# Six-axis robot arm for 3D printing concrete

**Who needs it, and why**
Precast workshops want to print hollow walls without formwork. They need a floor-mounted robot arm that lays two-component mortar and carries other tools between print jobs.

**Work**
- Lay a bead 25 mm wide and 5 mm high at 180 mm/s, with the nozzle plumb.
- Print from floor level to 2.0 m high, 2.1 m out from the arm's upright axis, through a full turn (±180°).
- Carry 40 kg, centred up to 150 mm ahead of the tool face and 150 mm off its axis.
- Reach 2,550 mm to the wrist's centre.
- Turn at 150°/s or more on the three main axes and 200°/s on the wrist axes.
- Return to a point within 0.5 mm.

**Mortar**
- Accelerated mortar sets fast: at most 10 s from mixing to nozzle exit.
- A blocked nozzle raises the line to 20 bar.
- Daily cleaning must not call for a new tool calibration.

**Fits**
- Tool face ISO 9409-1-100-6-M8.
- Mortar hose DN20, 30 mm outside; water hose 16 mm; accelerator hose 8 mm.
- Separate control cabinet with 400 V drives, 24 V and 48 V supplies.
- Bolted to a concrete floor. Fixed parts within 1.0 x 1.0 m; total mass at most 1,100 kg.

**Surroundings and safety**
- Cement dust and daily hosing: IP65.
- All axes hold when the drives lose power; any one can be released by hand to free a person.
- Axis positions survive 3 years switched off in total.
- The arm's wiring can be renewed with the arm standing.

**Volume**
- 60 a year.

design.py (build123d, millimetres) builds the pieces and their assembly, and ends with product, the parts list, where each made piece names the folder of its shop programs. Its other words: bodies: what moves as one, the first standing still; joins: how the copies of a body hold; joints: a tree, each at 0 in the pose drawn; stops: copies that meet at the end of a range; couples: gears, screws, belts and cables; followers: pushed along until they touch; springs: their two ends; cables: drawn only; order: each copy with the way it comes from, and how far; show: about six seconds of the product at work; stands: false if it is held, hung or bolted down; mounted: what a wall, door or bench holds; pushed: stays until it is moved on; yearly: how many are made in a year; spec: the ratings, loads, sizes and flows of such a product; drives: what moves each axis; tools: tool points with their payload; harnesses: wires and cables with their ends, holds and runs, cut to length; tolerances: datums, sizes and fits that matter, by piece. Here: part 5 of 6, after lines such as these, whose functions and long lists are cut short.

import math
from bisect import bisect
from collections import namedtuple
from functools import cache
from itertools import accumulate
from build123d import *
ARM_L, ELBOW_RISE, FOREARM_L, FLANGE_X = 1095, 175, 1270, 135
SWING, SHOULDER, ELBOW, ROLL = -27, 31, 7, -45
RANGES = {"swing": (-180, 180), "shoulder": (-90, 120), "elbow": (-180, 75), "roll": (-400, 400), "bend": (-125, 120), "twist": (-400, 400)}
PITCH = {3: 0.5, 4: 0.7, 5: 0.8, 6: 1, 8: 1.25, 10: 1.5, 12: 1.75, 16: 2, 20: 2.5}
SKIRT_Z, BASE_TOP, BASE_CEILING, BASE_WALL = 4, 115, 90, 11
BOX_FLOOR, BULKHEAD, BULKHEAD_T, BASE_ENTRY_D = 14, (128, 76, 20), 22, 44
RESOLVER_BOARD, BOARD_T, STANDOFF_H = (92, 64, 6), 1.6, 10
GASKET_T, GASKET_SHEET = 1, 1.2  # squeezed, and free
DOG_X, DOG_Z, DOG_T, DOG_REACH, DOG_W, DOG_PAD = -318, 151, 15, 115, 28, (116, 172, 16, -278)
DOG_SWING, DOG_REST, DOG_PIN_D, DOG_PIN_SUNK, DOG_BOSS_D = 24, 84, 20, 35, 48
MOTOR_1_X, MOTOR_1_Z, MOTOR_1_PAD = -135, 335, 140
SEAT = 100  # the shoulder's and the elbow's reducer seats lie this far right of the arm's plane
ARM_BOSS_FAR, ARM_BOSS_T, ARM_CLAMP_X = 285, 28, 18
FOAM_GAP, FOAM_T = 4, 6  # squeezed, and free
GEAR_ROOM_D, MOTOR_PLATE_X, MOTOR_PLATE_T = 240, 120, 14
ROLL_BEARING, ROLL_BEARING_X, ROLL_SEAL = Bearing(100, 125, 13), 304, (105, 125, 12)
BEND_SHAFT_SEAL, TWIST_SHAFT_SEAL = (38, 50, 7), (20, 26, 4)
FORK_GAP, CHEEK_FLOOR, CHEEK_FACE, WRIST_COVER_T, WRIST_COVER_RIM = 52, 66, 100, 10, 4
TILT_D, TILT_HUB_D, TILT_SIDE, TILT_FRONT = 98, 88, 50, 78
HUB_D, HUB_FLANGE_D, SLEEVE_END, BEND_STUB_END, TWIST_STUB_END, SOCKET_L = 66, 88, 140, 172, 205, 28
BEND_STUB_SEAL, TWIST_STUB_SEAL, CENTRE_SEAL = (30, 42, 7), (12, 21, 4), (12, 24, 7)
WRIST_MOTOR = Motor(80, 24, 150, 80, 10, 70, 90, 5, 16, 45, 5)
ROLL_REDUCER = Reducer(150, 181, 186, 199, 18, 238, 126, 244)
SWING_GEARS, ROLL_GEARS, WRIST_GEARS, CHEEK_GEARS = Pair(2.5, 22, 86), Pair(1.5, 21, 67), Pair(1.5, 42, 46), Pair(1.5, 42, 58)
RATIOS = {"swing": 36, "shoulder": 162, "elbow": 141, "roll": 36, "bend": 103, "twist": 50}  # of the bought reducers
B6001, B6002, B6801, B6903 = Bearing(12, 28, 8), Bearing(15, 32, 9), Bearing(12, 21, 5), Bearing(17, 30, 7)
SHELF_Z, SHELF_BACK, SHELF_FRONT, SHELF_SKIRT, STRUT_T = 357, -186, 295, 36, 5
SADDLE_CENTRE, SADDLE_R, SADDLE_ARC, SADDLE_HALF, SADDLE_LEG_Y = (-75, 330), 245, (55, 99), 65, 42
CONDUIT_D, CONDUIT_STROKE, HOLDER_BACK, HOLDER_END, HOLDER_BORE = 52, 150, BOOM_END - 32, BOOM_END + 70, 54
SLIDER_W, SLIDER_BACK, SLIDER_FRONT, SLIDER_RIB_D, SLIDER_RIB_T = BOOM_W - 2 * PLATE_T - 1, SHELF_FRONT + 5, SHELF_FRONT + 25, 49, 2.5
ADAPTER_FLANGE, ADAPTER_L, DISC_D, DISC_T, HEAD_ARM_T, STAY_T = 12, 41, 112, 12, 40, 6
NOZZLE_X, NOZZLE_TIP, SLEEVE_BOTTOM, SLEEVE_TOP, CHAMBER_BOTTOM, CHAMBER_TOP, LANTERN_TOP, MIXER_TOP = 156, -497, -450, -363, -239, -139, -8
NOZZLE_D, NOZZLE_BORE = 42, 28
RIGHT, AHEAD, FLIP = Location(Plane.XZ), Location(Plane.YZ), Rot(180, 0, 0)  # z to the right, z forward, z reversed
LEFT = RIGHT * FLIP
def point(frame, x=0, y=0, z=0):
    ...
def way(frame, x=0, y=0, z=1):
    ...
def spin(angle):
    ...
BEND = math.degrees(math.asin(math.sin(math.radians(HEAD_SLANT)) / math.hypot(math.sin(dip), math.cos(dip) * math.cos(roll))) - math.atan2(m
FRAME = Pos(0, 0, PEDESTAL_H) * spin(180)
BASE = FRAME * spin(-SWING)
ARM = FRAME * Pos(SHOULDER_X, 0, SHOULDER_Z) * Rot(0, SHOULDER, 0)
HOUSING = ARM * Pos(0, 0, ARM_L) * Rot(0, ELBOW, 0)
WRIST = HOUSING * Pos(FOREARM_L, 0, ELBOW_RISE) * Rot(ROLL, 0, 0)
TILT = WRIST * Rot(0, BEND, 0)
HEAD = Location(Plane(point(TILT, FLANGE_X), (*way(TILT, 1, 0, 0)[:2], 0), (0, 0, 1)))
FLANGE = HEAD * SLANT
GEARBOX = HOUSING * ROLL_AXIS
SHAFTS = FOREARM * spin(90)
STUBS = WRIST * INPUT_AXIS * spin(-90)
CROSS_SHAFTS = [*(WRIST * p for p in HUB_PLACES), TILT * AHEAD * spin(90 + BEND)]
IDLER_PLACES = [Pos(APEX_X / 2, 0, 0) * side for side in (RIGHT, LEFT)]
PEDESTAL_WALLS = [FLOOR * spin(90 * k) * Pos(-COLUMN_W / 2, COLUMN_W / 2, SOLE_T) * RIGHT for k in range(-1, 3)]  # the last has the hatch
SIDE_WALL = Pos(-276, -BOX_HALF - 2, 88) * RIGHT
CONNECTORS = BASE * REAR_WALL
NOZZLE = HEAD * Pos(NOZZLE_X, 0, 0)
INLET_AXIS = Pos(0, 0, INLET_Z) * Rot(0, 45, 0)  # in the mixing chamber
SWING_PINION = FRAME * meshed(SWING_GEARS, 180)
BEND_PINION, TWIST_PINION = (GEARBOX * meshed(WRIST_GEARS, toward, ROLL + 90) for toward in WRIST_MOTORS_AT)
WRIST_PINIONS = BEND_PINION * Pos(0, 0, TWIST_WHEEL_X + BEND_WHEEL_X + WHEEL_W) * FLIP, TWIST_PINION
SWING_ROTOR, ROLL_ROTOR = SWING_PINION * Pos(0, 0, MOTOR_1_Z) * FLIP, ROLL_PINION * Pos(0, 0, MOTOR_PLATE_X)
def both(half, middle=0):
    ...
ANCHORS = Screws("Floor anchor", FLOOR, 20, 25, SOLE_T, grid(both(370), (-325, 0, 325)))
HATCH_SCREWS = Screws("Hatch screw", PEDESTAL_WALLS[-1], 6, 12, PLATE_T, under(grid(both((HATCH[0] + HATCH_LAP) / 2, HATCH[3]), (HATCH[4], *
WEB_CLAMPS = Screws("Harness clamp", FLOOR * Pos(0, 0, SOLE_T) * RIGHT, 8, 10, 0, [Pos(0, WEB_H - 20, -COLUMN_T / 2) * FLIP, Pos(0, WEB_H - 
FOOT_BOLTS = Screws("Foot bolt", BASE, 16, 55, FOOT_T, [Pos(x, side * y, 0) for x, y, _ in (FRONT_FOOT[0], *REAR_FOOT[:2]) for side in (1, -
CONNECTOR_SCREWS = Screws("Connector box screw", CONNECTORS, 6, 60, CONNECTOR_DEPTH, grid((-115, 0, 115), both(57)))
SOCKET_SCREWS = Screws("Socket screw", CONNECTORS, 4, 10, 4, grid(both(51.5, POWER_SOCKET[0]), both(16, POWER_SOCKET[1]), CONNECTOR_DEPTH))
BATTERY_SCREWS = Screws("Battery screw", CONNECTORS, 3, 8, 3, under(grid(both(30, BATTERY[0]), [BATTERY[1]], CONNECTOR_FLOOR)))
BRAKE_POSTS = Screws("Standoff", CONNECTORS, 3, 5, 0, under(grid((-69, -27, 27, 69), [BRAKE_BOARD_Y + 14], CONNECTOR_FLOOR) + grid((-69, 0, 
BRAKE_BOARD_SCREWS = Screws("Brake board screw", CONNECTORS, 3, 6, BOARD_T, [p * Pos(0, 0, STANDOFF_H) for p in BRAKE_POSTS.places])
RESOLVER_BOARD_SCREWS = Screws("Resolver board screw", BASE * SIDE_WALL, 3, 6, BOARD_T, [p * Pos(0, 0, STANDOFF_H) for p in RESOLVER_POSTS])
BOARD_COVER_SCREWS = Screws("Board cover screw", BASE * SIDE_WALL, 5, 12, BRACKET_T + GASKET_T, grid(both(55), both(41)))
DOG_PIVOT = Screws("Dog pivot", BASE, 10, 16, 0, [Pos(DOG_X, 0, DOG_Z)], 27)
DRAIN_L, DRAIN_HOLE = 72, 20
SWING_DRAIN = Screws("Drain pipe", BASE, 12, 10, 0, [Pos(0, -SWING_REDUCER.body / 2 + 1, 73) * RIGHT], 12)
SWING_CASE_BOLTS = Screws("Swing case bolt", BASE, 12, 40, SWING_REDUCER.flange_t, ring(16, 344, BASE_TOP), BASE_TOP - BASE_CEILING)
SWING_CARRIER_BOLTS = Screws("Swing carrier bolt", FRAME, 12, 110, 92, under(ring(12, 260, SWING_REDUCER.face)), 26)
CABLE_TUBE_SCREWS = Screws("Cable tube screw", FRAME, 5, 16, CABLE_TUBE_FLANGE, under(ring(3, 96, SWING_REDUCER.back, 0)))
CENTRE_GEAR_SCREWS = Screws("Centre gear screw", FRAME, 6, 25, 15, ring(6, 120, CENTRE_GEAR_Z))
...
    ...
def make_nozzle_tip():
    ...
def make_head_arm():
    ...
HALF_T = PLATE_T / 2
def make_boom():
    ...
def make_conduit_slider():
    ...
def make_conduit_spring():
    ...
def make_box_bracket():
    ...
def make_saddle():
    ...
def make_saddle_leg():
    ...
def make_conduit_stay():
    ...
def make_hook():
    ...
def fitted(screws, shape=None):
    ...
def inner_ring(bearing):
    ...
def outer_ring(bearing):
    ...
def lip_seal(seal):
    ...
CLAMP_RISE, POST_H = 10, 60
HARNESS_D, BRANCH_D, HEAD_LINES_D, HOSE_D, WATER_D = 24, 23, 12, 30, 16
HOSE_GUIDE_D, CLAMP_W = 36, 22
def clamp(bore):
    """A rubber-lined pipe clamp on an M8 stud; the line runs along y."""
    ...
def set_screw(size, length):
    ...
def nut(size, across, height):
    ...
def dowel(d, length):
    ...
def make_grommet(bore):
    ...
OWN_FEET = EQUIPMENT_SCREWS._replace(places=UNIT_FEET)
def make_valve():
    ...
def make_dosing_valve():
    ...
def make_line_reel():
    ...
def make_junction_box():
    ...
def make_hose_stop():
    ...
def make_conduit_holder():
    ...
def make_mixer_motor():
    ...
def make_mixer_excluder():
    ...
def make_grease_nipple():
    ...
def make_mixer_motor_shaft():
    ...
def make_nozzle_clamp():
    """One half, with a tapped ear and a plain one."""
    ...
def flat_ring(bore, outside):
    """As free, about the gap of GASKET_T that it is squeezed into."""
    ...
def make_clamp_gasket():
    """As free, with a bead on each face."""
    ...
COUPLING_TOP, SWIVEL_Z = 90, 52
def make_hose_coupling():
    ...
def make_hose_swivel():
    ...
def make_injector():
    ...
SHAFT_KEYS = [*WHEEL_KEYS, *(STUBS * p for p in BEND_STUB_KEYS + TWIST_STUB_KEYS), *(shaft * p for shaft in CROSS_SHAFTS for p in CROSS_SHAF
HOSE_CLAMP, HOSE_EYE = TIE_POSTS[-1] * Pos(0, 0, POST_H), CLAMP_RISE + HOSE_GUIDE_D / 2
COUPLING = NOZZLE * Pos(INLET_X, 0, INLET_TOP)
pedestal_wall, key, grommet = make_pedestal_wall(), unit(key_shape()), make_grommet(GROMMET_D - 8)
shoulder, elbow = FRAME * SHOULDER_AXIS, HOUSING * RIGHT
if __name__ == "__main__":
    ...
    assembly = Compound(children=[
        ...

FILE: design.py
        *[s.frame * s.places[0] * FLIP * nut(8, 13, 4) for s in (SHELF_CLAMP, BRANCH_CLAMP, HEAD_CLAMP)],  # Clamp nut
        *fitted(SHELF_SCREWS),  # Shelf screw
        HOUSING * BOOM_AXIS * make_boom(),  # Boom-1
        *[HOUSING * p * grommet for p in SHELF_HOLES[1:]],  # Grommet
        HOUSING * SHELF_HOLES[0] * make_grommet(HEAD_LINES_D),  # Shelf bush-1
        HOUSING * make_box_bracket(),  # Box bracket-1
        *[HOUSING * Pos(0, y + HALF_T, 0) * RIGHT * make_saddle_leg() for y in both(SADDLE_LEG_Y)],  # Saddle leg
        elbow * Pos(*SADDLE_CENTRE) * spin(SADDLE_ARC[0]) * make_saddle(),  # Saddle-1
        HOUSING * Pos(SHELF_BACK, 70, 138) * Rot(0, -90, 0) * make_hook(),  # Hook-1
        HOUSING * VALVE_AT * make_valve(),  # Flush valve-1
        HOUSING * DOSING_AT * make_dosing_valve(),  # Dosing valve-1
        HOUSING * BOX_AT * make_junction_box(),  # Junction box-1
        *fitted(EQUIPMENT_SCREWS),  # Equipment screw
        *fitted(BOX_SCREWS),  # Junction box screw
        HOUSING * REEL_AT * make_line_reel(),  # Line reel-1
        *fitted(REEL_SCREWS),  # Reel screw
        HOUSING * BOOM_AXIS * make_conduit_holder(),  # Conduit holder-1
        *fitted(HOLDER_SCREWS),  # Holder screw
        HOUSING * BOOM_AXIS * make_conduit_slider(),  # Conduit slider-1
        *fitted(SLIDER_SCREW),  # Slider screw
        HOUSING * BOOM_AXIS * Pos(0, 0, SLIDER_FRONT) * make_conduit_spring(),  # Conduit spring-1
        HOSE_CLAMP * clamp(HOSE_GUIDE_D),  # Hose clamp-1
        HOSE_CLAMP * Pos(0, -CLAMP_W / 2, HOSE_EYE) * RIGHT * make_hose_stop(),  # Hose stop-1

        FLANGE * DOWEL * Pos(0, 0, -10) * dowel(DOWEL_D, 20),  # Flange dowel-1
        FLANGE * make_head_adapter(),  # Head adapter-1
        *fitted(TOOL_BOLTS),  # Tool bolt
        FLANGE * make_head_disc(),  # Head disc-1
        *fitted(DISC_BOLTS),  # Head disc bolt
        *[FLANGE * p * Pos(0, 0, -DISC_DOWEL_OUT) * dowel(DOWEL_D, DISC_T + 2 * DISC_DOWEL_OUT) for p in DISC_DOWELS],  # Disc dowel
        HEAD * make_head_arm(),  # Head arm-1
        *fitted(HEAD_ARM_BOLTS),  # Head arm bolt
        HEAD * RIGHT * make_conduit_stay(),  # Conduit stay-1
        *fitted(STAY_SCREWS),  # Stay screw
        NOZZLE * make_mixing_chamber(),  # Mixing chamber-1
        *fitted(CHAMBER_SCREWS),  # Chamber screw
        *[NOZZLE * p * Pos(0, 0, -CHAMBER_DOWEL_IN) * dowel(CHAMBER_DOWEL_D, CHAMBER_DOWEL_IN + CHAMBER_DOWEL_OUT) for p in CHAMBER_DOWELS],  # Chamber dowel
        NOZZLE * make_inlet_pipe(),  # Inlet pipe-1
        COUPLING * make_hose_coupling(),  # Hose coupling-1
        COUPLING * make_hose_swivel(),  # Hose swivel-1
        *fitted(INJECTOR_PORT, make_injector()),  # Injector
        NOZZLE * make_lantern(),  # Lantern-1
        *[NOZZLE * Pos(0, 0, z) * outer_ring(B6002) for z in MIXER_BEARINGS],  # Mixer bearing outer
        *[NOZZLE * Pos(0, 0, z) * inner_ring(B6002) for z in MIXER_BEARINGS],  # Mixer bearing inner
        NOZZLE * Pos(0, 0, LANTERN_FOOT - MIXER_SEAL[2]) * lip_seal(MIXER_SEAL),  # Mixer seal-1
        NOZZLE * Pos(0, 0, EXCLUDER_Z) * make_mixer_excluder(),  # Mixer excluder seal-1
        *fitted(GREASE_NIPPLE, make_grease_nipple()),  # Grease nipple
        NOZZLE * make_mixer_motor(),  # Mixer motor-1
        NOZZLE * make_mixer_motor_shaft(),  # Mixer motor shaft-1
        *fitted(MIXER_SCREWS),  # Mixer screw
        NOZZLE * make_mixer_shaft(),  # Mixer shaft-1
        NOZZLE * make_mixer_rotor(),  # Mixer rotor-1
        *fitted(MIXER_SET_SCREW, set_screw(4, 6)),  # Mixer set screw
        *[NOZZLE * p * Pos(0, 0, -MIXER_PIN_L / 2) * dowel(MIXER_PIN_D, MIXER_PIN_L) for p in MIXER_PINS],  # Mixer pin
        NOZZLE * make_nozzle_tube(),  # Nozzle tube-1
        NOZZLE * make_clamp_gasket(),  # Clamp gasket-1
        *[CLAMP_AXIS * spin(a) * make_nozzle_clamp() for a in (0, 180)],  # Nozzle clamp
        *fitted(CLAMP_SCREWS),  # Nozzle clamp screw
        NOZZLE * Pos(0, 0, SLEEVE_FLOOR) * flat_ring(NOZZLE_BORE, NOZZLE_THREAD - 2),  # Sleeve gasket-1
        NOZZLE * Pos(0, 0, TIP_FLOOR - GASKET_T) * flat_ring(TIP_BORE, TIP_THREAD - 2),  # Tip gasket-1
        NOZZLE * make_nozzle_sleeve(),  # Nozzle sleeve-1
        NOZZLE * make_nozzle_tip(),  # Nozzle tip-1
    ])


# ================================================================ product
WHITE, BLACK, RED, GREY = "#dedbd2 paint", "black paint", "#b3242c paint", "#9a9b96 paint"
IRON, CAST_ALU, ALU, STEEL, GEAR_STEEL, SHAFT_STEEL, STAINLESS = ("ductile iron", "aluminium A356", "aluminium 6061-T6", "mild steel S235",
                                                                  "case-hardening steel 16MnCr5", "alloy steel 42CrMo4", "stainless steel 304")
C45, S355, HARD_STAINLESS, ACETAL = "steel C45", "structural steel S355", "stainless steel 420", "acetal (POM)"
MADE = [
    (IRON, WHITE, ["Base", "Frame", "Lower arm", "Tilting body"]),
    (CAST_ALU, WHITE, ["Elbow housing", "Motor cover", "Hood", "Nose", "Forearm tube", "Wrist housing"]),
    (ALU, WHITE, ["Wrist cover"]),
    (ALU, BLACK, ["Connector box"]),
    (ALU, RED, ["Head disc", "Head arm", "Lantern"]),
    (ALU, "aluminium", ["Motor plate", "Tail cap", "Head adapter"]),
    (STEEL, WHITE, ["Pedestal sole", "Pedestal wall", "Hatch wall", "Hatch cover", "Harness web", "Pedestal top", "Board cover", "Shoulder hub cover", "Elbow hub cover", "Loop bracket"]),
    (S355, WHITE, ["Coupling bracket", "Strut"]),
    (S355, GREY, ["Cable bracket", "Shelf", "Gusset", "Boom", "Box bracket", "Saddle leg", "Saddle", "Hook"]),
    (S355, "zinc steel", ["Conduit stay"]),
    (C45, "steel", ["Cable tube", "Shaft guide", "Input sleeve", "Bearing hub", "Gear spacer", "Idler pin", "Bend shaft", "Twist shaft", "Bend tube", "Twist tube"]),
    (SHAFT_STEEL, "steel", ["Spindle", "Bend stub", "Twist stub", "Cross shaft"]),
    (SHAFT_STEEL, "blackened steel", ["Tool flange"]),
    (SHAFT_STEEL, "zinc steel", ["Stop dog"]),
    (STEEL, "blackened steel", ["Stop pin"]),  # it is the swing's buffer: in a crash it bends, while dog and dowels hold
    (GEAR_STEEL, "steel", ["Centre gear", "Swing pinion", "Roll wheel", "Roll pinion", "Wrist pinion", "Bend wheel", "Twist wheel", "Cheek gear", "Idler gear"]),
    (STAINLESS, "stainless steel", ["Mixing chamber", "Inlet pipe", "Mixer rotor", "Nozzle tube"]),
    (HARD_STAINLESS, "stainless steel", ["Mixer shaft"]),
    (ACETAL, "white plastic", ["Nozzle sleeve"]),
    (ACETAL, "black plastic", ["Nozzle tip", "Conduit slider"]),
    ("spring steel", "zinc steel", ["Conduit spring"]),
    ("rubber NBR", "black rubber", ["Connector gasket", "Board cover gasket", "Motor cover gasket", "Hood gasket", "Wrist gasket"]),
    ("FR4", "green", ["Resolver board", "Brake board"]),
]

CAP_SCREWS = {
    "base": [HATCH_SCREWS, FOOT_BOLTS, CONNECTOR_SCREWS, SOCKET_SCREWS, BATTERY_SCREWS, BRAKE_BOARD_SCREWS, RESOLVER_BOARD_SCREWS, BOARD_COVER_SCREWS, SWING_CASE_BOLTS],
    "frame": [SWING_CARRIER_BOLTS, CABLE_TUBE_SCREWS, SWING_MOTOR_BOLTS, BRACKET_SCREWS, AIR_COUPLING_SCREWS, CABLE_BRACKET_SCREWS, SHOULDER_CASE_BOLTS, SHOULDER_MOTOR_BOLTS],
    "centre gear": [CENTRE_GEAR_SCREWS],
    "swing rotor": [SWING_PINION_SCREW],
    "roll rotor": [ROLL_PINION_SCREW],
    "roll wheel": [ROLL_WHEEL_BOLTS],
    "twist shaft": [TAIL_SCREW],
    "conduit slider": [SLIDER_SCREW],
    "lower arm": [SHOULDER_HUB_BOLTS, ELBOW_HUB_BOLTS, HUB_COVER_SCREWS],
    "housing": [ELBOW_CASE_BOLTS, ELBOW_MOTOR_BOLTS, SIDE_COVER_SCREWS, HOOD_SCREWS, LOOP_BRACKET_SCREWS, MOTOR_PLATE_SCREWS, ROLL_MOTOR_SCREWS, WRIST_MOTOR_SCREWS,
                TAIL_CAP_SCREWS, ROLL_CASE_BOLTS, NOSE_BOLTS, REEL_SCREWS, STRUT_BOLTS, SHELF_SCREWS, EQUIPMENT_SCREWS, BOX_SCREWS, HOLDER_SCREWS],
    "forearm": [ROLL_CARRIER_BOLTS, SPINDLE_BOLTS, WRIST_BOLTS, SLEEVE_SCREWS, HUB_SCREWS, WRIST_COVER_SCREWS, BEND_CASE_SCREWS],
    "tilt": [BEND_CARRIER_SCREWS, TWIST_CASE_SCREWS],
    "head": [FLANGE_SCREWS, TOOL_BOLTS, DISC_BOLTS, HEAD_ARM_BOLTS, STAY_SCREWS, CHAMBER_SCREWS, MIXER_SCREWS, CLAMP_SCREWS],
}


def thread(male, d, z0, z1, pitch=None, at=Pos()):
    return {"male": male, "d": d, "pitch": pitch or PITCH[d], "from": point(at, z=z0), "to": point(at, z=z1)}


def taps(*joints):
    return [thread(False, s.size, 0, -s.thread, at=p) for s in joints for p in s.places]


def bought(name, grams, finish="steel", threads=(), material="steel"):
    return {"bought": name, "grams": grams, "finish": finish, "material": material, "threads": list(threads)}


def reducer_pieces(joint, name, grams, case=(), carrier=(), shaft=(), finish=WHITE, shares=(0.36, 0.62, 0.02)):
    name = f"{name} {RATIOS[joint.lower()]}:1 with main bearings and lip seal"
    return {f"{joint} reducer {part}": bought(name, round(share * grams), look, taps(*holes))
            for share, (part, look, holes) in zip(shares, (("case", finish, case), ("carrier", "steel", carrier), ("input", "steel", shaft)))}


# Each is wound for its top speed, where its back-EMF (torque / current / root 3 x speed) stays under 365 V. Torque and current are the lasting ones at standstill.
MAIN_AMPS, SHOULDER_AMPS, WRIST_AMPS = 8.5, 22, 2.2


def motor_pieces(kind, rating, amps, grams, finish=WHITE, rotor=()):
    name = f"AC servomotor 400 V {rating} {amps} A, 4800 rpm at most, with resolver, thermistor, shaft seal and 24 V brake"
    return {f"{kind} motor": bought(name, 0.75 * grams, finish), f"{kind} rotor": bought(name, 0.25 * grams, threads=taps(*rotor))}


STUD = [thread(True, 8, 0, -10)]
BEARINGS = {"Roll": "thin ball bearing 61820-2RS", "Tail": "BEARING 6903", "Bend": "thin ball bearing 61806 C3", "Guide": "thin ball bearing 61807-2RZ", "Stub": "thin ball bearing 61801 C3",
            "Cross": "ball bearing 6001 C3", "Tilt": "thin ball bearing 61808-2RS", "Mixer": "stainless ball bearing 6002-2RS"}
pieces = {
    **{name: {"folder": name.lower().replace(" ", "_"), "material": material, "finish": finish} for material, finish, names in MADE for name in names},
    **{s.name: {"bought": f"ISO4762 M{s.size}x{s.length}"} for joints in CAP_SCREWS.values() for s in joints},
    **{s.name: {"bought": f"ISO4026 M{s.size}x{s.length}"} for s in (STOP_SET_SCREW, WRIST_SET_SCREW, MIXER_SET_SCREW)},
    **{f"{kind} bearing {part}": {"bought": name, "material": "steel", "finish": "steel"} for kind, name in BEARINGS.items() for part in ("inner", "outer")},
    **reducer_pieces("Swing", "hollow cycloidal reducer 1960 N m", 55600, [SWING_DRAIN], [CABLE_TUBE_SCREWS], [CENTRE_GEAR_SCREWS], shares=(0.24, 0.63, 0.13)),
    **reducer_pieces("Shoulder", "cycloidal reducer 3720 N m", 44000, carrier=[SHOULDER_HUB_BOLTS]),
    **reducer_pieces("Elbow", "cycloidal reducer 1600 N m", 24000, [ELBOW_MOTOR_BOLTS], [ELBOW_HUB_BOLTS]),
    **reducer_pieces("Roll", "hollow cycloidal reducer 265 N m", 7600, shaft=[ROLL_WHEEL_BOLTS], finish="steel", shares=(0.38, 0.51, 0.11)),
    **reducer_pieces("Bend", "cycloidal reducer frame 115, 173 N m", 2300, finish="steel"),
    **reducer_pieces("Twist", "cycloidal reducer 80 N m", 1800, carrier=[FLANGE_SCREWS]),
    **motor_pieces("Main", "3 kW 12 N m", MAIN_AMPS, 14000, rotor=[SWING_PINION_SCREW]),
    **motor_pieces("Shoulder", "6 kW 28 N m", SHOULDER_AMPS, 26000),
    **motor_pieces("Roll", "long-shaft 1 kW 2.6 N m", WRIST_AMPS, 3800, BLACK, [ROLL_PINION_SCREW]),
    **motor_pieces("Wrist", "1 kW 2.6 N m", WRIST_AMPS, 3800, BLACK),
    "Hollow bevel": bought("ground mitre gear m2 z30, bore 30 P6 with keyway", 130),
    "Large bevel": bought("ground mitre gear m2 z30, bore 12 P6 with keyway", 190),
    "Small bevel": bought("ground mitre gear m2 z18, bore 12 P6 with keyway", 60),
    "Key": bought("parallel key DIN 6885 A 4x4x10", 1),
    "Circlip": {**bought("circlip DIN 471 12x1", 0.5, "blackened steel", material="spring steel"), "flexible": True},
    "Swing washer": bought("wide washer 8.4x32x3", 18),
    "End washer": bought("wide washer 5.3x20x1.5", 3),
    "Floor anchor": {**bought("bonded floor anchor M20 with nut and washer", 250, "zinc steel"), "hosted": True},  # its host is the concrete floor, where 170 more of it lie
    "Dog pivot": bought("shoulder screw ISO 7379 12x16 M10", 40, threads=[thread(True, 10, 0, -DOG_PIVOT.length)]),
    "Dog dowel": bought(f"hardened dowel pin ISO 8734 {DOG_PIN_D}x{DOG_PIN_SUNK + DOG_T}", 123),
    "Foot dowel": {"bought": "ISO2338 16x40"},
    "Disc dowel": {"bought": "ISO2338 8x32"},
    "Chamber dowel": {"bought": "ISO2338 6x16"},
    "Flange dowel": {"bought": "ISO2338 8x20"},
    "Mixer pin": bought("centre-grooved pin ISO 8742 4x28", 3, "stainless steel", material=STAINLESS),
    "Shelf nut": {"bought": "CLINCH M6"},
    "Clamp nut": {"bought": "ISO4035 M8"},
    "Loop nut": {"bought": "ISO4035 M8"},
    "Board post": bought("blind self-clinching standoff M3 x 14 for a hole of 5.4", 2, "zinc steel", [thread(False, 3, STANDOFF_H, STANDOFF_H - 6.5)]),
    "Power socket": bought("modular bulkhead socket size 16B, 400 V, 4 poles of 40 A, 28 of 16 A and earth", 250, "dark grey paint", material="aluminium"),
    "Signal socket": bought("M23 signal socket, 12 poles", 50, "chrome", [thread(True, 20, 0, -SIGNAL_THREAD.length, FINE_PITCH)], "brass"),
    "Earth stud": bought("earth stud M5 with nut and lock washer", 6, "brass", [thread(True, 5, 0, -EARTH_STUD.length)], "brass"),
    "Battery": bought("primary lithium battery pack 7.2 V 2.4 Ah with fuse and protection diode", 60, "blue plastic", material="ABS"),
    "Brake button": bought("snap-in diaphragm key with 1.5 of stroke, for a hole of 12", 1, "black rubber", material="silicone"),
    "Standoff": bought("hexagon standoff M3 x 10, male and female", 2, "brass", [thread(True, 3, 0, -5), thread(False, 3, STANDOFF_H, STANDOFF_H - 6)], "brass"),
    "Tie post": bought("hexagon standoff M8 x 60, male and female", 65, "zinc steel", [*STUD, thread(False, 8, POST_H, POST_H - 16)]),
    "Cable tube O-ring": {"bought": "ORING 75x3", "material": "rubber FKM"},
    "Motor plate O-ring": {"bought": "ORING 230x3", "material": "rubber FKM"},
    **{f"{name} seal": bought("radial lip seal {}x{}x{}".format(*seal), grams, "black rubber", material="rubber FKM") for name, seal, grams in (
        ("Roll", ROLL_SEAL, 60), ("Bend shaft", BEND_SHAFT_SEAL, 9), ("Twist shaft", TWIST_SHAFT_SEAL, 2), ("Bend stub", BEND_STUB_SEAL, 8), ("Twist stub", TWIST_STUB_SEAL, 2), ("Centre", CENTRE_SEAL, 4))},
    **{f"{name} gasket": bought(kind, 1, "black rubber", material="rubber EPDM")
       for name, kind in (("Clamp", "clamp gasket DIN 32676 DN32"), ("Sleeve", "flat sealing ring 28x34x1.2"), ("Tip", "flat sealing ring 12x18x1.2"))},
    "Nozzle clamp": bought("half of a bolted high-pressure clamp DIN 32676 DN32, 40 bar", 90, "stainless steel", taps(CLAMP_SCREWS.only(0, 1)), STAINLESS),
    "Mixer seal": bought("pressure lip seal 15x32x7, 25 bar", 7, "black rubber", material="rubber NBR"),
    "Mixer excluder seal": bought("flush-faced polyurethane shaft seal 15x30x7 for abrasives", 4, "black rubber", material="TPU"),
    "Grease nipple": bought("grease nipple DIN 71412 A M6 with ball check", 3, "stainless steel", [thread(True, GREASE_NIPPLE.size, 0, -GREASE_NIPPLE.length)], STAINLESS),
    "Hood seal": bought(f"self-adhesive EPDM foam strip, {FOAM_T} thick", 3, "grey rubber", material="foam"),
    "Oil plug": bought("screw plug M12 with sealing ring", 20, "blackened steel", [thread(True, 12, 0, -10)]),
    "Taper plug": bought("taper screw plug M12 with hexagon socket and sealant", 7, "zinc steel", [thread(True, 12, 0, -SWING_LEVEL.length)]),
    "Drain pipe": bought("oil drain extension M12 with sealing ring and cap", 110, "zinc steel", [thread(True, 12, 0, -SWING_DRAIN.length)]),
    "Harness clamp": bought(f"rubber-lined pipe clamp {HARNESS_D} with M8 stud", 60, "zinc steel", STUD),
    "Branch clamp": bought(f"rubber-lined pipe clamp {BRANCH_D} with M8 stud", 50, "zinc steel", STUD),
    "Conduit clamp": bought("rubber-lined pipe clamp 52 with M8 stud", 110, BLACK, STUD),
    "Hose clamp": bought(f"gliding pipe clamp {HOSE_GUIDE_D} with plastic lining and M8 stud", 70, BLACK, STUD),
    "Hose stop": bought(f"split hose stop, clamped on a hose of {HOSE_D}", 30, "black rubber", material="rubber NBR"),
    "Grommet": bought("slit grommet 36 for a hole of 44", 15, "black rubber", material="rubber NBR"),
    "Shelf bush": bought(f"strain-relief grommet {HEAD_LINES_D} for a hole of 44", 22, "black rubber", material="rubber NBR"),
    "Entry bush": bought(f"split cable entry bush {HARNESS_D} for a hole of 44", 20, "grey rubber", material="rubber NBR"),
    "Base bush": bought(f"split sealing bush for a cable bundle of {HARNESS_D} and a hole of {BASE_ENTRY_D}, potted, IP67", 20, "grey rubber", material="rubber NBR"),
    "Damper": bought("polyurethane buffer 50 x 17 on a steel core with M20 stud", 220, "#d9d6c8 plastic", [thread(True, DAMPERS.size, 0, -DAMPERS.length)]),
    "Air coupling": bought("air coupling block G1/4 with cap", 300, BLACK, taps(AIR_COUPLING_SCREWS), "aluminium"),
    "Flush valve": bought("ball valve DN20 with lever and foot", 1100, "stainless steel", taps(OWN_FEET)),
    "Dosing valve": bought("back-pressure valve for the accelerator, 40 bar", 1200, "dark grey paint", taps(OWN_FEET)),
    "Line reel": bought("spring reel 30 N with 0.5 m of cord and a running block", 160, "black plastic", taps(OWN_FEET), "PA6-GF30"),
    "Junction box": bought("junction box 90 x 100 x 100 with terminals and M12 sockets", 700, GREY, taps(OWN_FEET), "aluminium"),
    "Conduit holder": bought("conduit holder 52 with threaded inserts", 450, "black plastic", taps(HOLDER_SCREWS, HOSE_POST), "PA6-GF30"),
    **{name: bought("sealed swivel coupling DN20 for mortar hose, 40 bar, with compression ring 25", grams, "stainless steel", material=STAINLESS) for name, grams in (("Hose coupling", 420), ("Hose swivel", 260))},
    "Injector": bought("angled injection check valve M12 with sealing ring and flushing port, 40 bar", 260, "stainless steel", [thread(True, 12, 0, -INJECTOR_PORT.length)], STAINLESS),
    "Mixer motor": bought("DC gear motor 48 V 200 W 900 rpm with M12 socket", 1100, "aluminium"),
    "Mixer motor shaft": bought("DC gear motor 48 V 200 W 900 rpm with M12 socket", 24),
}
pieces["Mixer shaft"]["threads"] = [thread(True, ROTOR_THREAD.size, MIXER_SHAFT_END, MIXER_SHAFT_RELIEFS[0][1])]
pieces["Mixer rotor"]["threads"] = taps(ROTOR_THREAD)
pieces["Nozzle tube"]["threads"] = [thread(True, NOZZLE_THREAD, SLEEVE_TOP - SPIGOT_THREAD, SLEEVE_TOP - 3, FINE_PITCH)]
pieces["Nozzle sleeve"]["threads"] = [thread(False, NOZZLE_THREAD, SLEEVE_TOP, SLEEVE_TOP - SOCKET_THREAD, FINE_PITCH), thread(False, TIP_THREAD, SLEEVE_BOTTOM, SLEEVE_BOTTOM + SOCKET_THREAD, FINE_PITCH)]
pieces["Nozzle tip"]["threads"] = [thread(True, TIP_THREAD, SLEEVE_BOTTOM + SPIGOT_THREAD, SLEEVE_BOTTOM + 3, FINE_PITCH)]


def copies(*names):
    """ "Key 3 4" gives Key-3 and Key-4; a name without numbers gives its first copy."""
    out = []
    for words in map(str.split, names):
        numbers = [w for w in words if w.isdigit()]
        out += [f"{' '.join(words[:len(words) - len(numbers)])}-{n}" for n in numbers or [1]]
    return out


def every(screws):
    return [f"{screws.name}-{k + 1}" for k in range(len(screws.places))]


bodies = {
    "base": copies("Base"),
    "frame": copies("Frame", "Swing reducer carrier", "Cable tube", "Cable tube O-ring 1 2", "Stop pin", "Stop set screw", "Main motor", "Coupling bracket", "Air coupling", "Oil plug 1 2 3 4 5",
                    "Taper plug", "Harness clamp", "Cable bracket", "Branch clamp", "Clamp nut 2", "Shoulder reducer case", "Shoulder motor"),
    "lower arm": copies("Lower arm", "Shoulder reducer carrier", "Elbow reducer carrier", "Shoulder hub cover 1 2", "Elbow hub cover 1 2", "Grommet 1 2", "Damper 1 2 3 4", "Conduit clamp 1 2",
                        "Harness clamp 3 4", "Earth stud 3"),
    "housing": copies("Elbow housing", "Elbow reducer case", "Main motor 2", "Motor cover gasket", "Motor cover", "Hood gasket", "Hood", "Hood seal", "Loop bracket", "Loop nut", "Harness clamp 2", "Entry bush",
                      "Oil plug 6", "Taper plug 2", "Tie post 1 2", "Motor plate", "Motor plate O-ring", "Roll motor", "Wrist motor 1 2", "Nose", "Roll reducer case", "Roll bearing outer", "Roll seal",
                      "Tail bearing outer", "Tail cap", "Strut 1 2", "Shelf", "Gusset", "Shelf nut 1 2 3 4", "Boom", "Grommet 3 4", "Shelf bush", "Box bracket", "Saddle leg 1 2", "Saddle", "Hook",
                      "Conduit clamp 3", "Clamp nut", "Flush valve", "Dosing valve", "Junction box", "Line reel", "Conduit holder", "Conduit spring", "Hose clamp", "Hose stop"),
    "forearm": copies("Forearm tube", "Spindle", "Roll reducer carrier", "Roll bearing inner", "Bend shaft seal", "Shaft guide", "Guide bearing outer",
                      "Wrist housing", "Input sleeve", "Bend bearing outer 2 3", "Bend stub seal", "Bearing hub 1 2 3", "Centre seal", "Taper plug 3 4",
                      "Cross bearing outer 1 2 3 4 5 6", "Cross bearing inner 7 8", "Idler pin 1 2", "Circlip 5 6", "Wrist gasket 1 2", "Wrist cover 1 2", "Bend reducer case", "Tilt bearing inner"),
    "tilt": copies("Tilting body", "Bend reducer carrier", "Tilt bearing outer", "Twist reducer case", "Taper plug 5"),
    "head": copies("Tool flange", "Twist reducer carrier", "Flange dowel", "Head adapter", "Head disc", "Head arm", "Mixing chamber", "Inlet pipe", "Hose coupling", "Injector", "Lantern",
                   "Disc dowel 1 2", "Chamber dowel 1 2", "Conduit stay", "Conduit clamp 4", "Clamp nut 3", "Mixer bearing outer 1 2", "Mixer seal", "Mixer excluder seal", "Grease nipple", "Mixer motor",
                   "Clamp gasket", "Nozzle clamp 1 2", "Nozzle tube", "Sleeve gasket", "Nozzle sleeve", "Tip gasket", "Nozzle tip"),
    "mixer": copies("Mixer shaft", "Mixer rotor", "Mixer motor shaft", "Mixer set screw", "Mixer bearing inner 1 2", "Mixer pin 1 2 3 4 5 6"),
    "stop dog": copies("Stop dog"),
    "conduit slider": copies("Conduit slider"),
    "hose swivel": copies("Hose swivel"),
    "centre gear": copies("Centre gear", "Swing reducer input"),
    "swing rotor": copies("Main rotor", "Swing pinion", "Swing washer"),
    "shoulder rotor": copies("Shoulder rotor", "Shoulder reducer input"),
    "elbow rotor": copies("Main rotor 2", "Elbow reducer input"),
    "roll wheel": copies("Roll wheel", "Roll reducer input", "Bend bearing outer"),
    "roll rotor": copies("Roll rotor", "Roll pinion", "End washer"),
    "bend rotor": copies("Wrist rotor", "Wrist pinion", "Wrist set screw"),
    "twist rotor": copies("Wrist rotor 2", "Wrist pinion 2", "Wrist set screw 2"),
    "bend shaft": copies("Bend shaft", "Bend tube", "Bend wheel", "Bend stub", "Hollow bevel", "Bend bearing inner 1 2 3", "Guide bearing inner", "Stub bearing outer 1 2", "Key 1 3 4 15",
                         "Twist shaft seal", "Twist stub seal"),
    "twist shaft": copies("Twist shaft", "Twist tube", "Twist wheel", "Twist stub", "Small bevel", "Tail bearing inner", "End washer 2", "Stub bearing inner 1 2", "Key 2 5 6 16"),
    "bend cross shaft": copies("Cross shaft", "Large bevel", "Gear spacer", "Cheek gear", "Circlip", "Cross bearing inner 1 2", "Key 7 8"),
    "twist cross shaft": copies("Cross shaft 2", "Small bevel 2", "Gear spacer 2", "Cheek gear 2", "Circlip 2", "Cross bearing inner 3 4", "Key 9 10"),
    "centre shaft": copies("Cross shaft 3", "Small bevel 3", "Gear spacer 3", "Cheek gear 3", "Circlip 3", "Cross bearing inner 5 6", "Key 11 12"),
    "twist input": copies("Cross shaft 4", "Small bevel 4", "Twist reducer input", "Key 13 14"),
    "bend input": copies("Bend reducer input", "Cheek gear 4", "Circlip 4"),
    "bend idler": copies("Idler gear", "Cross bearing outer 7"),
    "twist idler": copies("Idler gear 2", "Cross bearing outer 8"),
}
for link, screwed_joints in CAP_SCREWS.items():
    bodies[link] += [name for s in screwed_joints for name in every(s)]


def joined(how, piece, *others):
    return [[other, *copies(piece), how] for other in copies(*others)]


# Keyed slip fits are no joins: the motor shafts in the reducers' inputs, the cheek gears on their shafts, and the wrist's stubs in their tubes.
# Swing, shoulder, gear room and wrist run in oil, behind a lip seal on each shaft and flange sealant on the seats of reducers, motors, plate, cap, nose, spindle, sleeve and hubs.
# The motor plate also has an O-ring in its rim, and thread sealant on each screw that goes through it.
# The elbow's reducer, and the tilting body with its slow bevels and its reducer, are filled with grease.
joins = [
    *joined("weld", "Pedestal sole", "Pedestal wall 1 2 3", "Hatch wall", "Harness web"), *joined("weld", "Pedestal top", "Pedestal wall 1 2 3", "Hatch wall"),  # MAG fillets
    *joined("weld", "Pedestal wall 2", "Pedestal wall 1 3"), *joined("weld", "Hatch wall", "Pedestal wall 1 3"),
    *joined("weld", "Shelf", "Gusset", "Boom", "Box bracket", "Saddle leg 1 2", "Hook"), *joined("weld", "Saddle", "Saddle leg 1 2"),
    *joined("weld", "Mixing chamber", "Inlet pipe"),  # TIG
    *joined("glue", "Hood", "Hood seal"),
    *joined("glue", "Bend tube", "Bend shaft"), *joined("glue", "Twist tube", "Twist shaft"), *joined("glue", "Wrist housing", "Idler pin 1 2"),  # retaining compound
    *joined("glue", "Idler gear", "Cross bearing outer 7"), *joined("glue", "Idler gear 2", "Cross bearing outer 8"), *joined("glue", "Forearm tube", "Shaft guide"),
    *joined("press", "Pedestal top", "Foot dowel 1 2"), *joined("press", "Base", "Dog dowel 1 2", "Base bush 1 2"),
    *joined("press", "Board cover", "Board post 1 2 3 4"), *joined("press", "Shelf", "Shelf nut 1 2 3 4"),
    *joined("press", "Elbow housing", "Entry bush"), *joined("press", "Motor plate", "Tail bearing outer"),
    *joined("press", "Shaft guide", "Guide bearing outer"), *joined("press", "Nose", "Roll seal"), *joined("press", "Spindle", "Roll bearing inner", "Bend shaft seal"), *joined("press", "Main rotor", "Swing pinion"),
    *joined("press", "Roll reducer input", "Bend bearing outer"), *joined("press", "Input sleeve", "Bend bearing outer 2 3", "Bend stub seal"),
    *joined("press", "Bend shaft", "Bend wheel", "Bend bearing inner", "Twist shaft seal", "Key 1 15"), *joined("press", "Twist shaft", "Twist wheel", "Key 2 16"),
    *joined("press", "Bend stub", "Hollow bevel", "Bend bearing inner 2 3", "Stub bearing outer 1 2", "Twist stub seal", "Key 3 4"),
    *joined("press", "Twist stub", "Small bevel", "Stub bearing inner 1 2", "Key 5 6"),
    *joined("press", "Cross shaft", "Large bevel", "Cross bearing inner 1 2", "Key 7 8"),
    *joined("press", "Cross shaft 2", "Small bevel 2", "Cross bearing inner 3 4", "Key 9 10"),
    *joined("press", "Cross shaft 3", "Small bevel 3", "Cross bearing inner 5 6", "Key 11 12"),
    *joined("press", "Cross shaft 4", "Small bevel 4", "Twist reducer input", "Key 13 14"),
    *joined("press", "Bearing hub", "Cross bearing outer 1 2"), *joined("press", "Bearing hub 2", "Cross bearing outer 3 4"),
    *joined("press", "Bearing hub 3", "Cross bearing outer 5 6", "Centre seal", "Tilt bearing inner"), *joined("press", "Tilting body", "Tilt bearing outer"),
    *joined("press", "Idler pin", "Cross bearing inner 7"), *joined("press", "Idler pin 2", "Cross bearing inner 8"),
    *joined("press", "Tool flange", "Flange dowel"), *joined("press", "Head disc", "Disc dowel 1 2"), *joined("press", "Head arm", "Chamber dowel 1 2"),
    *joined("press", "Mixing chamber", "Mixer seal", "Mixer excluder seal"), *joined("press", "Mixer shaft", "Mixer bearing inner 1 2"), *joined("press", "Mixer rotor", "Mixer pin 1 2 3 4 5 6"),
    *joined("clamp", "Mixing chamber", "Nozzle clamp 1 2"), *joined("clamp", "Nozzle tube", "Nozzle clamp 1 2"),
    *joined("crimp", "Inlet pipe", "Hose coupling"),  # its nut drives a cutting ring into the pipe
]


def twist_of(tilt, flange):
    x, y, _ = way((tilt * AHEAD).inverse() * flange, 1, 0, 0)
    return math.degrees(math.atan2(y, x))


POSE = {"swing": SWING, "shoulder": SHOULDER, "elbow": ELBOW, "roll": ROLL, "bend": BEND, "twist": twist_of(TILT, FLANGE)}


def hinge(name, on, axis, moves=None):
    joint = {"name": name, "type": "hinge", "on": on, "moves": moves or name, "at": point(axis), "axis": way(axis)}
    return {**joint, "range": [round(end - POSE[name], 1) for end in RANGES[name]]} if name in RANGES else joint


def station(axis, z):
    return axis * Pos(0, 0, z)

joints = [
    hinge("swing", "base", station(FRAME, BASE_TOP), "frame"),
    hinge("shoulder", "frame", station(ARM * LEFT, -SEAT), "lower arm"),
    hinge("elbow", "lower arm", station(HOUSING * LEFT, -SEAT), "housing"),
    hinge("roll", "housing", station(GEARBOX, ROLL_BEARING_X), "forearm"),
    hinge("bend", "forearm", WRIST * LEFT, "tilt"),
    hinge("twist", "tilt", station(FLANGE, FLANGE_X), "head"),
    hinge("mixer", "head", station(NOZZLE, LANTERN_TOP)),
    {**hinge("stop dog", "base", BASE * DOG_PIVOT.places[0]), "range": both(DOG_SWING)},
    {**hinge("conduit slider", "housing", station(HOUSING * BOOM_AXIS, SLIDER_FRONT)), "type": "slide", "range": [0, CONDUIT_STROKE]},
    hinge("hose swivel", "head", station(COUPLING, SWIVEL_Z)),
    hinge("centre gear", "frame", station(FRAME, BASE_TOP)),
    hinge("swing rotor", "frame", station(SWING_PINION, MOTOR_1_Z)),
    hinge("shoulder rotor", "frame", ARM * LEFT),
    hinge("elbow rotor", "housing", HOUSING * LEFT),
    hinge("roll wheel", "housing", station(GEARBOX, ROLL_REDUCER.seat)),
    hinge("roll rotor", "housing", ROLL_ROTOR),
    hinge("bend rotor", "housing", station(BEND_PINION, MOTOR_PLATE_X)),
    hinge("twist rotor", "housing", station(TWIST_PINION, MOTOR_PLATE_X)),
    hinge("bend shaft", "forearm", station(SHAFTS, APEX - SLEEVE_END)),
    hinge("twist shaft", "forearm", station(SHAFTS, APEX - SLEEVE_END)),
    hinge("bend cross shaft", "forearm", station(CROSS_SHAFTS[0], CHEEK_FLOOR)),
    hinge("bend idler", "forearm", station(WRIST * IDLER_PLACES[0], GEAR_KEY)),
    hinge("bend input", "forearm", station(WRIST * RIGHT, CHEEK_FLOOR)),
    hinge("twist cross shaft", "forearm", station(CROSS_SHAFTS[1], CHEEK_FLOOR)),
    hinge("twist idler", "forearm", station(WRIST * IDLER_PLACES[1], GEAR_KEY)),
    hinge("centre shaft", "forearm", station(CROSS_SHAFTS[2], CHEEK_FLOOR)),
    hinge("twist input", "tilt", station(CROSS_SHAFTS[3], TILT_FRONT)),
]


def geared(follows, drive, ratio, *between, **words):
    return {"follows": follows, "drive": drive, "ratio": ratio, "between": copies(*between), **words}


def step_up(pair):
    return -pair.wheel / pair.pinion


# Each ratio holds with the other axes at rest. The concentric shafts couple the wrist, so that
# motors 5 and 6 also turn with the roll, and motor 6 with the bend, though a couple and a drive name only one axis each
couples = [
    geared("centre gear", "swing", -RATIOS["swing"], "Swing reducer input", "Swing reducer carrier", unit=True),
    geared("swing rotor", "centre gear", step_up(SWING_GEARS), "Swing pinion", "Centre gear"),
    geared("shoulder rotor", "shoulder", RATIOS["shoulder"], "Shoulder reducer input", "Shoulder reducer carrier", unit=True),
    geared("elbow rotor", "elbow", -RATIOS["elbow"], "Elbow reducer input", "Elbow reducer carrier", unit=True),
    geared("roll wheel", "roll", -RATIOS["roll"], "Roll reducer input", "Roll reducer carrier", unit=True),
    geared("roll rotor", "roll wheel", step_up(ROLL_GEARS), "Roll pinion", "Roll wheel"),
    geared("bend input", "bend", RATIOS["bend"], "Bend reducer input", "Bend reducer carrier", unit=True),
    geared("bend idler", "bend input", 1 / step_up(CHEEK_GEARS), "Idler gear", "Cheek gear 4"),
    geared("bend cross shaft", "bend idler", step_up(CHEEK_GEARS), "Cheek gear", "Idler gear"),
    geared("bend shaft", "bend cross shaft", 1, "Hollow bevel", "Large bevel"),
    geared("bend rotor", "bend shaft", step_up(WRIST_GEARS), "Wrist pinion", "Bend wheel"),
    geared("twist input", "twist", -RATIOS["twist"], "Twist reducer input", "Twist reducer carrier", unit=True),
    geared("centre shaft", "twist input", -1, "Small bevel 3", "Small bevel 4"),
    geared("twist idler", "centre shaft", 1 / step_up(CHEEK_GEARS), "Idler gear 2", "Cheek gear 3"),
    geared("twist cross shaft", "twist idler", step_up(CHEEK_GEARS), "Cheek gear 2", "Idler gear 2"),
    geared("twist shaft", "twist cross shaft", 1, "Small bevel", "Small bevel 2"),
    geared("twist rotor", "twist shaft", step_up(WRIST_GEARS), "Wrist pinion 2", "Twist wheel"),
]


# ---------------------------------------------------------------- order of assembly
def put(axis, travel, *names):
    """The copies come in along the axis' z: from its plus side, or from the other if travel is negative."""
    return {"put": [n for name in names for n in ([name] if name[0] == "@" else copies(name))], "from": way(axis, z=travel), "travel": abs(travel)}


def screw(screws, start=0, stop=None, clear=5):
    return {"put": every(screws)[start:stop], "from": way(screws.frame * screws.places[start]), "travel": screws.length + clear}


def one_by_one(screws, clear):
    return [screw(screws, k, k + 1, clear) for k in range(len(screws.places))]


def group(name, first, *steps):
    return {"group": name, "steps": [{"put": copies(*first)}, *steps]}


def bearing(kind, number=1):
    return f"{kind} bearing inner {number}", f"{kind} bearing outer {number}"


def reducer(joint):
    return [f"{joint} reducer {part}" for part in ("case", "carrier", "input")]


def key_in(number):
    return put(SHAFT_KEYS[number - 1], 10, f"Key {number}")


def cross_unit(n, bevel):
    """The bevel is pressed on after the bearings, so that a cup over the shaft's bare nose backs the first one's outer ring."""
    axis = CROSS_SHAFTS[n - 1]
    return group(f"cross unit {n}", [f"Cross shaft {n}"], put(axis, 70, *bearing("Cross", 2 * n - 1)), put(axis, 70, f"Bearing hub {n}"), *[put(axis, 50, "Centre seal")] * (n == 3),
                 put(axis, 40, *bearing("Cross", 2 * n)), key_in(5 + 2 * n), put(axis, -30, bevel), put(axis, 30, f"Gear spacer {n}"), key_in(6 + 2 * n))


def wrist_motor(n, name):
    return group(name, [f"Wrist motor {n}", f"Wrist rotor {n}"], put(GEARBOX, 40, f"Wrist pinion {n}"), put(WRIST_PINIONS[n - 1] * WRIST_SET_SCREW.places[0], 12, f"Wrist set screw {n}"))


def cheek(n, side):
    return [put(side, 30, f"Wrist gasket {n}"), put(side, 30, f"Wrist cover {n}"), screw(WRIST_COVER_SCREWS, 9 * n - 9, 9 * n), put(side, 15, f"Taper plug {n + 2}")]


UP, ACROSS, BOARD_WALL = Pos(), ARM * RIGHT, BASE * SIDE_WALL
THROUGH_WINDOW = [list(Vector(way(ACROSS, *move)) * Vector(move).length) for move in ((0, 0, -15), (-ARM_CLAMP_X, 0, 0), (0, 0, -130))]
BEND_SIDE, TWIST_SIDE = WRIST * RIGHT, WRIST * LEFT
order = [
    {"put": copies("Pedestal sole")}, *(put(UP, 50, name) for name in ("Harness web", "Pedestal wall 1", "Pedestal wall 2", "Pedestal wall 3", "Hatch wall", "Pedestal top")),
    *one_by_one(ANCHORS, 60), put(UP, 30, "Foot dowel 1 2"), put(WEB_CLAMPS.frame, 15, "Harness clamp 5"), put(WEB_CLAMPS.frame, -15, "Branch clamp 2"),
    group("swing unit", ["Base"],
          put(CONNECTORS, 150, "Earth stud 2"), put(UP, 30, "Dog dowel 1 2"), put(UP, 30, "Stop dog"), screw(DOG_PIVOT),
          put(UP, 120, *reducer("Swing")), screw(SWING_CASE_BOLTS), screw(SWING_DRAIN, clear=DRAIN_L), put(UP, 30, "Centre gear"), screw(CENTRE_GEAR_SCREWS),
          group("frame", ["Frame"], put(UP, -70, "Stop pin"), screw(STOP_SET_SCREW), screw(SWING_LEVEL)), put(UP, 150, "@frame"), screw(SWING_CARRIER_BOLTS),
          group("cable tube", ["Cable tube"], put(UP, 240, "Cable tube O-ring"), put(UP, 20, "Cable tube O-ring 2")), put(UP, -310, "@cable tube"), screw(CABLE_TUBE_SCREWS)),
    put(UP, 50, "@swing unit"), screw(FOOT_BOLTS),
    group("swing motor", ["Main motor", "Main rotor"], put(UP, -60, "Swing pinion"), put(UP, -10, "Swing washer"), screw(SWING_PINION_SCREW)), put(UP, 120, "@swing motor"), screw(SWING_MOTOR_BOLTS),
    put(ACROSS, -20, "Oil plug 1 2 3 4 5"), put(UP, 15, "Harness clamp"),
    group("air coupling", ["Coupling bracket"], put(UP, 60, "Air coupling"), screw(AIR_COUPLING_SCREWS)), put(FRAME * AHEAD, -30, "@air coupling"), screw(BRACKET_SCREWS),
    put(ACROSS, 150, *reducer("Shoulder")), screw(SHOULDER_CASE_BOLTS),
    group("lower arm", ["Lower arm"], screw(DAMPERS), screw(ARM_CLAMPS), put(ACROSS, 110, "Earth stud 3"), {"put": copies("Harness clamp 3 4"), "path": THROUGH_WINDOW}),
    put(ACROSS, 60, "@lower arm"), screw(SHOULDER_HUB_BOLTS), put(ACROSS, -90, "Shoulder motor", "Shoulder rotor"), screw(SHOULDER_MOTOR_BOLTS),
    group("cable bracket", ["Cable bracket"], put(ACROSS, 15, "Branch clamp"), put(ACROSS, -15, "Clamp nut 2")), {"put": ["@cable bracket"], "path": [[0, 0, 8], list(Vector(way(ACROSS)) * -60)]},
    screw(CABLE_BRACKET_SCREWS),
    group("upper arm", ["Elbow housing"],
          put(ACROSS, 130, *reducer("Elbow")), screw(ELBOW_CASE_BOLTS), put(ACROSS, -20, "Oil plug 6"), put(HOUSING, -15, "Taper plug 2"),
          group("motor plate", ["Motor plate"], put(GEARBOX, -20, *bearing("Tail")), put(GEARBOX, 15, "Motor plate O-ring")), put(GEARBOX, 120, "@motor plate"), screw(MOTOR_PLATE_SCREWS),
          group("forearm", ["Forearm tube"],
                put(GEARBOX, -20, "Spindle"), screw(SPINDLE_BOLTS), put(GEARBOX, -15, "Bend shaft seal"),
                group("nose", ["Nose"], put(GEARBOX, 60, *bearing("Roll")), put(GEARBOX, 40, "Roll seal")), put(GEARBOX, -130, "@nose"),
                group("roll reducer", reducer("Roll"), put(GEARBOX, -15, *bearing("Bend"))),  # pressed by its outer ring, with the input standing on a tubular anvil
                put(GEARBOX, -40, "@roll reducer"), screw(ROLL_CASE_BOLTS), screw(ROLL_CARRIER_BOLTS, clear=15),
                group("bend shaft", ["Bend shaft"], key_in(15), put(GEARBOX, 40, "Bend tube")),
                put(GEARBOX, 850, "@bend shaft"),  # from the wrist's end, onto a pilot in the sleeve that backs the bearing's inner ring
                key_in(1), put(GEARBOX, -40, "Roll wheel"), screw(ROLL_WHEEL_BOLTS),
                put(GEARBOX, -30, "Bend wheel"),  # pressed on against a mandrel at the tube's open end
                group("shaft guide", ["Shaft guide"], put(GEARBOX, 15, *bearing("Guide"))), put(GEARBOX, 60, "@shaft guide"),
                group("twist shaft", ["Twist shaft"], key_in(16), put(GEARBOX, 40, "Twist tube")), put(GEARBOX, -810, "@twist shaft"),
                put(GEARBOX, -35, "Twist shaft seal"), key_in(2), put(GEARBOX, -30, "Twist wheel")),  # a mandrel at the tube's open end centres and backs the shaft meanwhile
          put(GEARBOX, 120, "@forearm"), screw(NOSE_BOLTS), put(GEARBOX, -30, "End washer 2"), screw(TAIL_SCREW), put(GEARBOX, -30, "Tail cap"), screw(TAIL_CAP_SCREWS),
          group("roll motor", ["Roll motor", "Roll rotor"], put(GEARBOX, 60, "Roll pinion"), put(GEARBOX, 10, "End washer"), screw(ROLL_PINION_SCREW)),
          put(GEARBOX, -100, "@roll motor"), screw(ROLL_MOTOR_SCREWS),
          wrist_motor(1, "bend motor"), put(GEARBOX, -70, "@bend motor"),
          wrist_motor(2, "twist motor"), {"put": ["@twist motor"], "path": [list(Vector(way(GEARBOX)) * -75), list(Vector(way(HOUSING, 0, 4, 5)) * 190)]},
          screw(WRIST_MOTOR_SCREWS, clear=WRIST_MOTOR.length), put(HOUSING, 70, "Tie post"),
          group("loop bracket", ["Loop bracket"], put(HOUSING, 15, "Harness clamp 2"), put(HOUSING, -10, "Loop nut")),
          put(GEARBOX, 20, "@loop bracket"), screw(LOOP_BRACKET_SCREWS)),
    put(ACROSS, -60, "@upper arm"), screw(ELBOW_HUB_BOLTS), put(ACROSS, -240, "Main motor 2", "Main rotor 2"), screw(ELBOW_MOTOR_BOLTS),
    group("wrist", ["Wrist housing"],
          group("input unit", ["Bend stub"],
                put(STUBS, 140, *bearing("Bend", 2)), put(STUBS, 140, "Input sleeve"), put(STUBS, 50, *bearing("Bend", 3)),  # a cup over the stub's bare nose backs it and the outer ring
                key_in(3), put(STUBS, -20, "Hollow bevel"), put(STUBS, 50, "Bend stub seal"), key_in(4),  # the bevel is pressed on with the stub's tail on the anvil
                group("twist stub", ["Twist stub"], key_in(5), put(STUBS, 170, *bearing("Stub"))), put(STUBS, -190, "@twist stub"),
                put(STUBS, 50, *bearing("Stub", 2)), put(STUBS, -30, "Small bevel"), put(STUBS, 50, "Twist stub seal"), key_in(6)),
          put(STUBS, 130, "@input unit"), screw(SLEEVE_SCREWS),
          group("tilt", ["Tilting body"],
                put(TWIST_SIDE, 20, *bearing("Tilt")), put(TILT, 15, "Taper plug 5"),
                group("twist drive", ["Cross shaft 4"], key_in(13), key_in(14), put(FLANGE, -20, "Small bevel 4"), put(FLANGE, 70, *reducer("Twist"))),
                put(FLANGE, 80, "@twist drive"), screw(TWIST_CASE_SCREWS)),
          put(FLANGE, 140, "@tilt"), put(BEND_SIDE, 60, *reducer("Bend")), screw(BEND_CASE_SCREWS, clear=15), screw(BEND_CARRIER_SCREWS, clear=15),
          cross_unit(1, "Large bevel"), put(BEND_SIDE, 90, "@cross unit 1"), screw(HUB_SCREWS, 0, 4),
          cross_unit(2, "Small bevel 2"), put(TWIST_SIDE, 90, "@cross unit 2"), cross_unit(3, "Small bevel 3"), put(TWIST_SIDE, 90, "@cross unit 3"), screw(HUB_SCREWS, 4),
          *(step for n, side in ((1, BEND_SIDE), (2, TWIST_SIDE)) for step in (
              put(side, 50, f"Idler pin {n}"), group(f"idler {n}", [f"Idler gear {n}"], put(side, 15, *bearing("Cross", 6 + n))), put(side, 20, f"@idler {n}"))),
          put(BEND_SIDE, 20, "Cheek gear 1 4"), put(TWIST_SIDE, 20, "Cheek gear 2 3"), put(BEND_SIDE, 10, "Circlip 1 4 5"), put(TWIST_SIDE, 10, "Circlip 2 3 6"),
          *cheek(1, BEND_SIDE), *cheek(2, TWIST_SIDE), put(FLANGE, 20, "Tool flange"), screw(FLANGE_SCREWS)),
    # The brakes hold both tubes with their slots in line with the stubs' keys, and the stubs' cones find the sockets.
    put(GEARBOX, 90, "@wrist"), *one_by_one(WRIST_BOLTS, 20),
    # The harness is laid here, with its plugs on, which pass each hole one by one. Its split bushes and covers close round it afterwards, so it is renewed with the arm standing.
    put(CONNECTORS, 150, "Base bush 1 2"), put(GEARBOX, 20, "Entry bush"), put(PEDESTAL_WALLS[-1], -20, "Hatch cover"), screw(HATCH_SCREWS),
    put(ACROSS, 20, "Shoulder hub cover 1 2", "Elbow hub cover 1 2"), screw(HUB_COVER_SCREWS), put(ACROSS, 20, "Grommet 1 2"),
    group("connector box", ["Connector box"],
          put(CONNECTORS, 20, "Power socket"), screw(SOCKET_SCREWS), screw(SIGNAL_THREAD), screw(EARTH_STUD), put(CONNECTORS, 20, "Brake button 1 2 3 4 5 6 7"),
          put(CONNECTORS, -50, "Battery"), screw(BATTERY_SCREWS), screw(BRAKE_POSTS), put(CONNECTORS, -40, "Brake board"), screw(BRAKE_BOARD_SCREWS)),
    put(CONNECTORS, 20, "Connector gasket"), put(CONNECTORS, 30, "@connector box"), screw(CONNECTOR_SCREWS),
    group("board cover", ["Board cover"], put(BOARD_WALL, 20, "Board post 1 2 3 4"), put(BOARD_WALL, -20, "Resolver board"), screw(RESOLVER_BOARD_SCREWS)),
    put(BOARD_WALL, 20, "Board cover gasket"), put(BOARD_WALL, 30, "@board cover"), screw(BOARD_COVER_SCREWS),
    put(ACROSS, -90, "Motor cover gasket"), put(ACROSS, -90, "Motor cover"), screw(SIDE_COVER_SCREWS),
    put(HOUSING, 190, "Hood gasket"), group("hood", ["Hood"], put(GEARBOX, 10, "Hood seal")), put(HOUSING, 190, "@hood"), screw(HOOD_SCREWS),
    group("shelf", ["Shelf"],
          put(HOUSING, -90, "Gusset"), put(GEARBOX, 20, "Boom"), put(HOUSING, 20, "Box bracket", "Saddle leg 1 2"), put(HOUSING, 20, "Saddle"), put(GEARBOX, -20, "Hook"),
          put(ACROSS, 6, "Shelf nut 1 2"), put(ACROSS, -6, "Shelf nut 3 4"), put(HOUSING, 15, "Conduit clamp 3"), put(HOUSING, -15, "Clamp nut"),
          put(HOUSING, 20, "Flush valve", "Dosing valve", "Junction box"), screw(EQUIPMENT_SCREWS), screw(BOX_SCREWS), put(HOUSING, -30, "Line reel"), screw(REEL_SCREWS),
          put(HOUSING, 12, "Shelf bush"), put(GEARBOX, -12, "Grommet 3"), put(HOUSING, 12, "Grommet 4"),
          put(GEARBOX, 260, "Conduit slider"), screw(SLIDER_SCREW), put(GEARBOX, 240, "Conduit spring"), put(GEARBOX, 40, "Conduit holder"), screw(HOLDER_SCREWS),
          put(HOUSING, 20, "Tie post 2"), put(HOUSING, 20, "Hose clamp")),
    put(ACROSS, -20, "Strut"), screw(STRUT_BOLTS, 0, 2), put(HOUSING, 200, "Strut 2"), screw(STRUT_BOLTS, 2),
    put(HOUSING, 250, "@shelf"), screw(SHELF_SCREWS, 0, 2), screw(SHELF_SCREWS, 2),
    put(FLANGE, 20, "Flange dowel"), put(FLANGE, 20, "Head adapter"), screw(TOOL_BOLTS),
    group("head arm", ["Head arm"], put(HEAD * AHEAD, 15, "Chamber dowel 1 2"),
          group("head disc", ["Head disc"], put(FLANGE, 30, "Disc dowel 1 2")), put(FLANGE, -20, "@head disc"), screw(HEAD_ARM_BOLTS)),
    put(FLANGE, 20, "@head arm"), screw(DISC_BOLTS),
    group("conduit stay", ["Conduit stay"], put(HEAD * RIGHT, 15, "Conduit clamp 4"), put(HEAD * LEFT, 15, "Clamp nut 3")), put(HEAD * RIGHT, 30, "@conduit stay"), screw(STAY_SCREWS),
    group("mixing head", ["Mixing chamber"],
          put(NOZZLE * INLET_AXIS, 40, "Inlet pipe"), put(UP, 40, "Hose coupling", "Hose swivel"), screw(INJECTOR_PORT), screw(GREASE_NIPPLE),
          put(UP, -105, "Mixer excluder seal"), put(UP, 20, "Mixer seal"),
          group("mixer", ["Mixer shaft"],
                put(UP, -80, *bearing("Mixer")), put(UP, 15, *bearing("Mixer", 2)), put(UP, -110, "Lantern"), put(UP, 40, "Mixer motor", "Mixer motor shaft"), screw(MIXER_SET_SCREW, clear=30)),
          put(UP, 60, "@mixer"), screw(MIXER_SCREWS),
          group("mixer rotor", ["Mixer rotor"], *(put(NOZZLE * p, 25, f"Mixer pin {k + 1}") for k, p in enumerate(MIXER_PINS))), put(UP, -95, "@mixer rotor"),
          group("nozzle", ["Nozzle sleeve"], put(UP, 30, "Sleeve gasket"), put(UP, 30, "Nozzle tube"), put(UP, -30, "Tip gasket"), put(UP, -30, "Nozzle tip")),
          put(UP, -90, "Clamp gasket"), put(UP, -90, "@nozzle"), put(NOZZLE * LEFT, 40, "Nozzle clamp"), put(NOZZLE * RIGHT, 40, "Nozzle clamp 2"), *one_by_one(CLAMP_SCREWS, 5)),
    put(HEAD * AHEAD, 30, "@mixing head"), screw(CHAMBER_SCREWS), put(GEARBOX, 30, "Hose stop"),
]
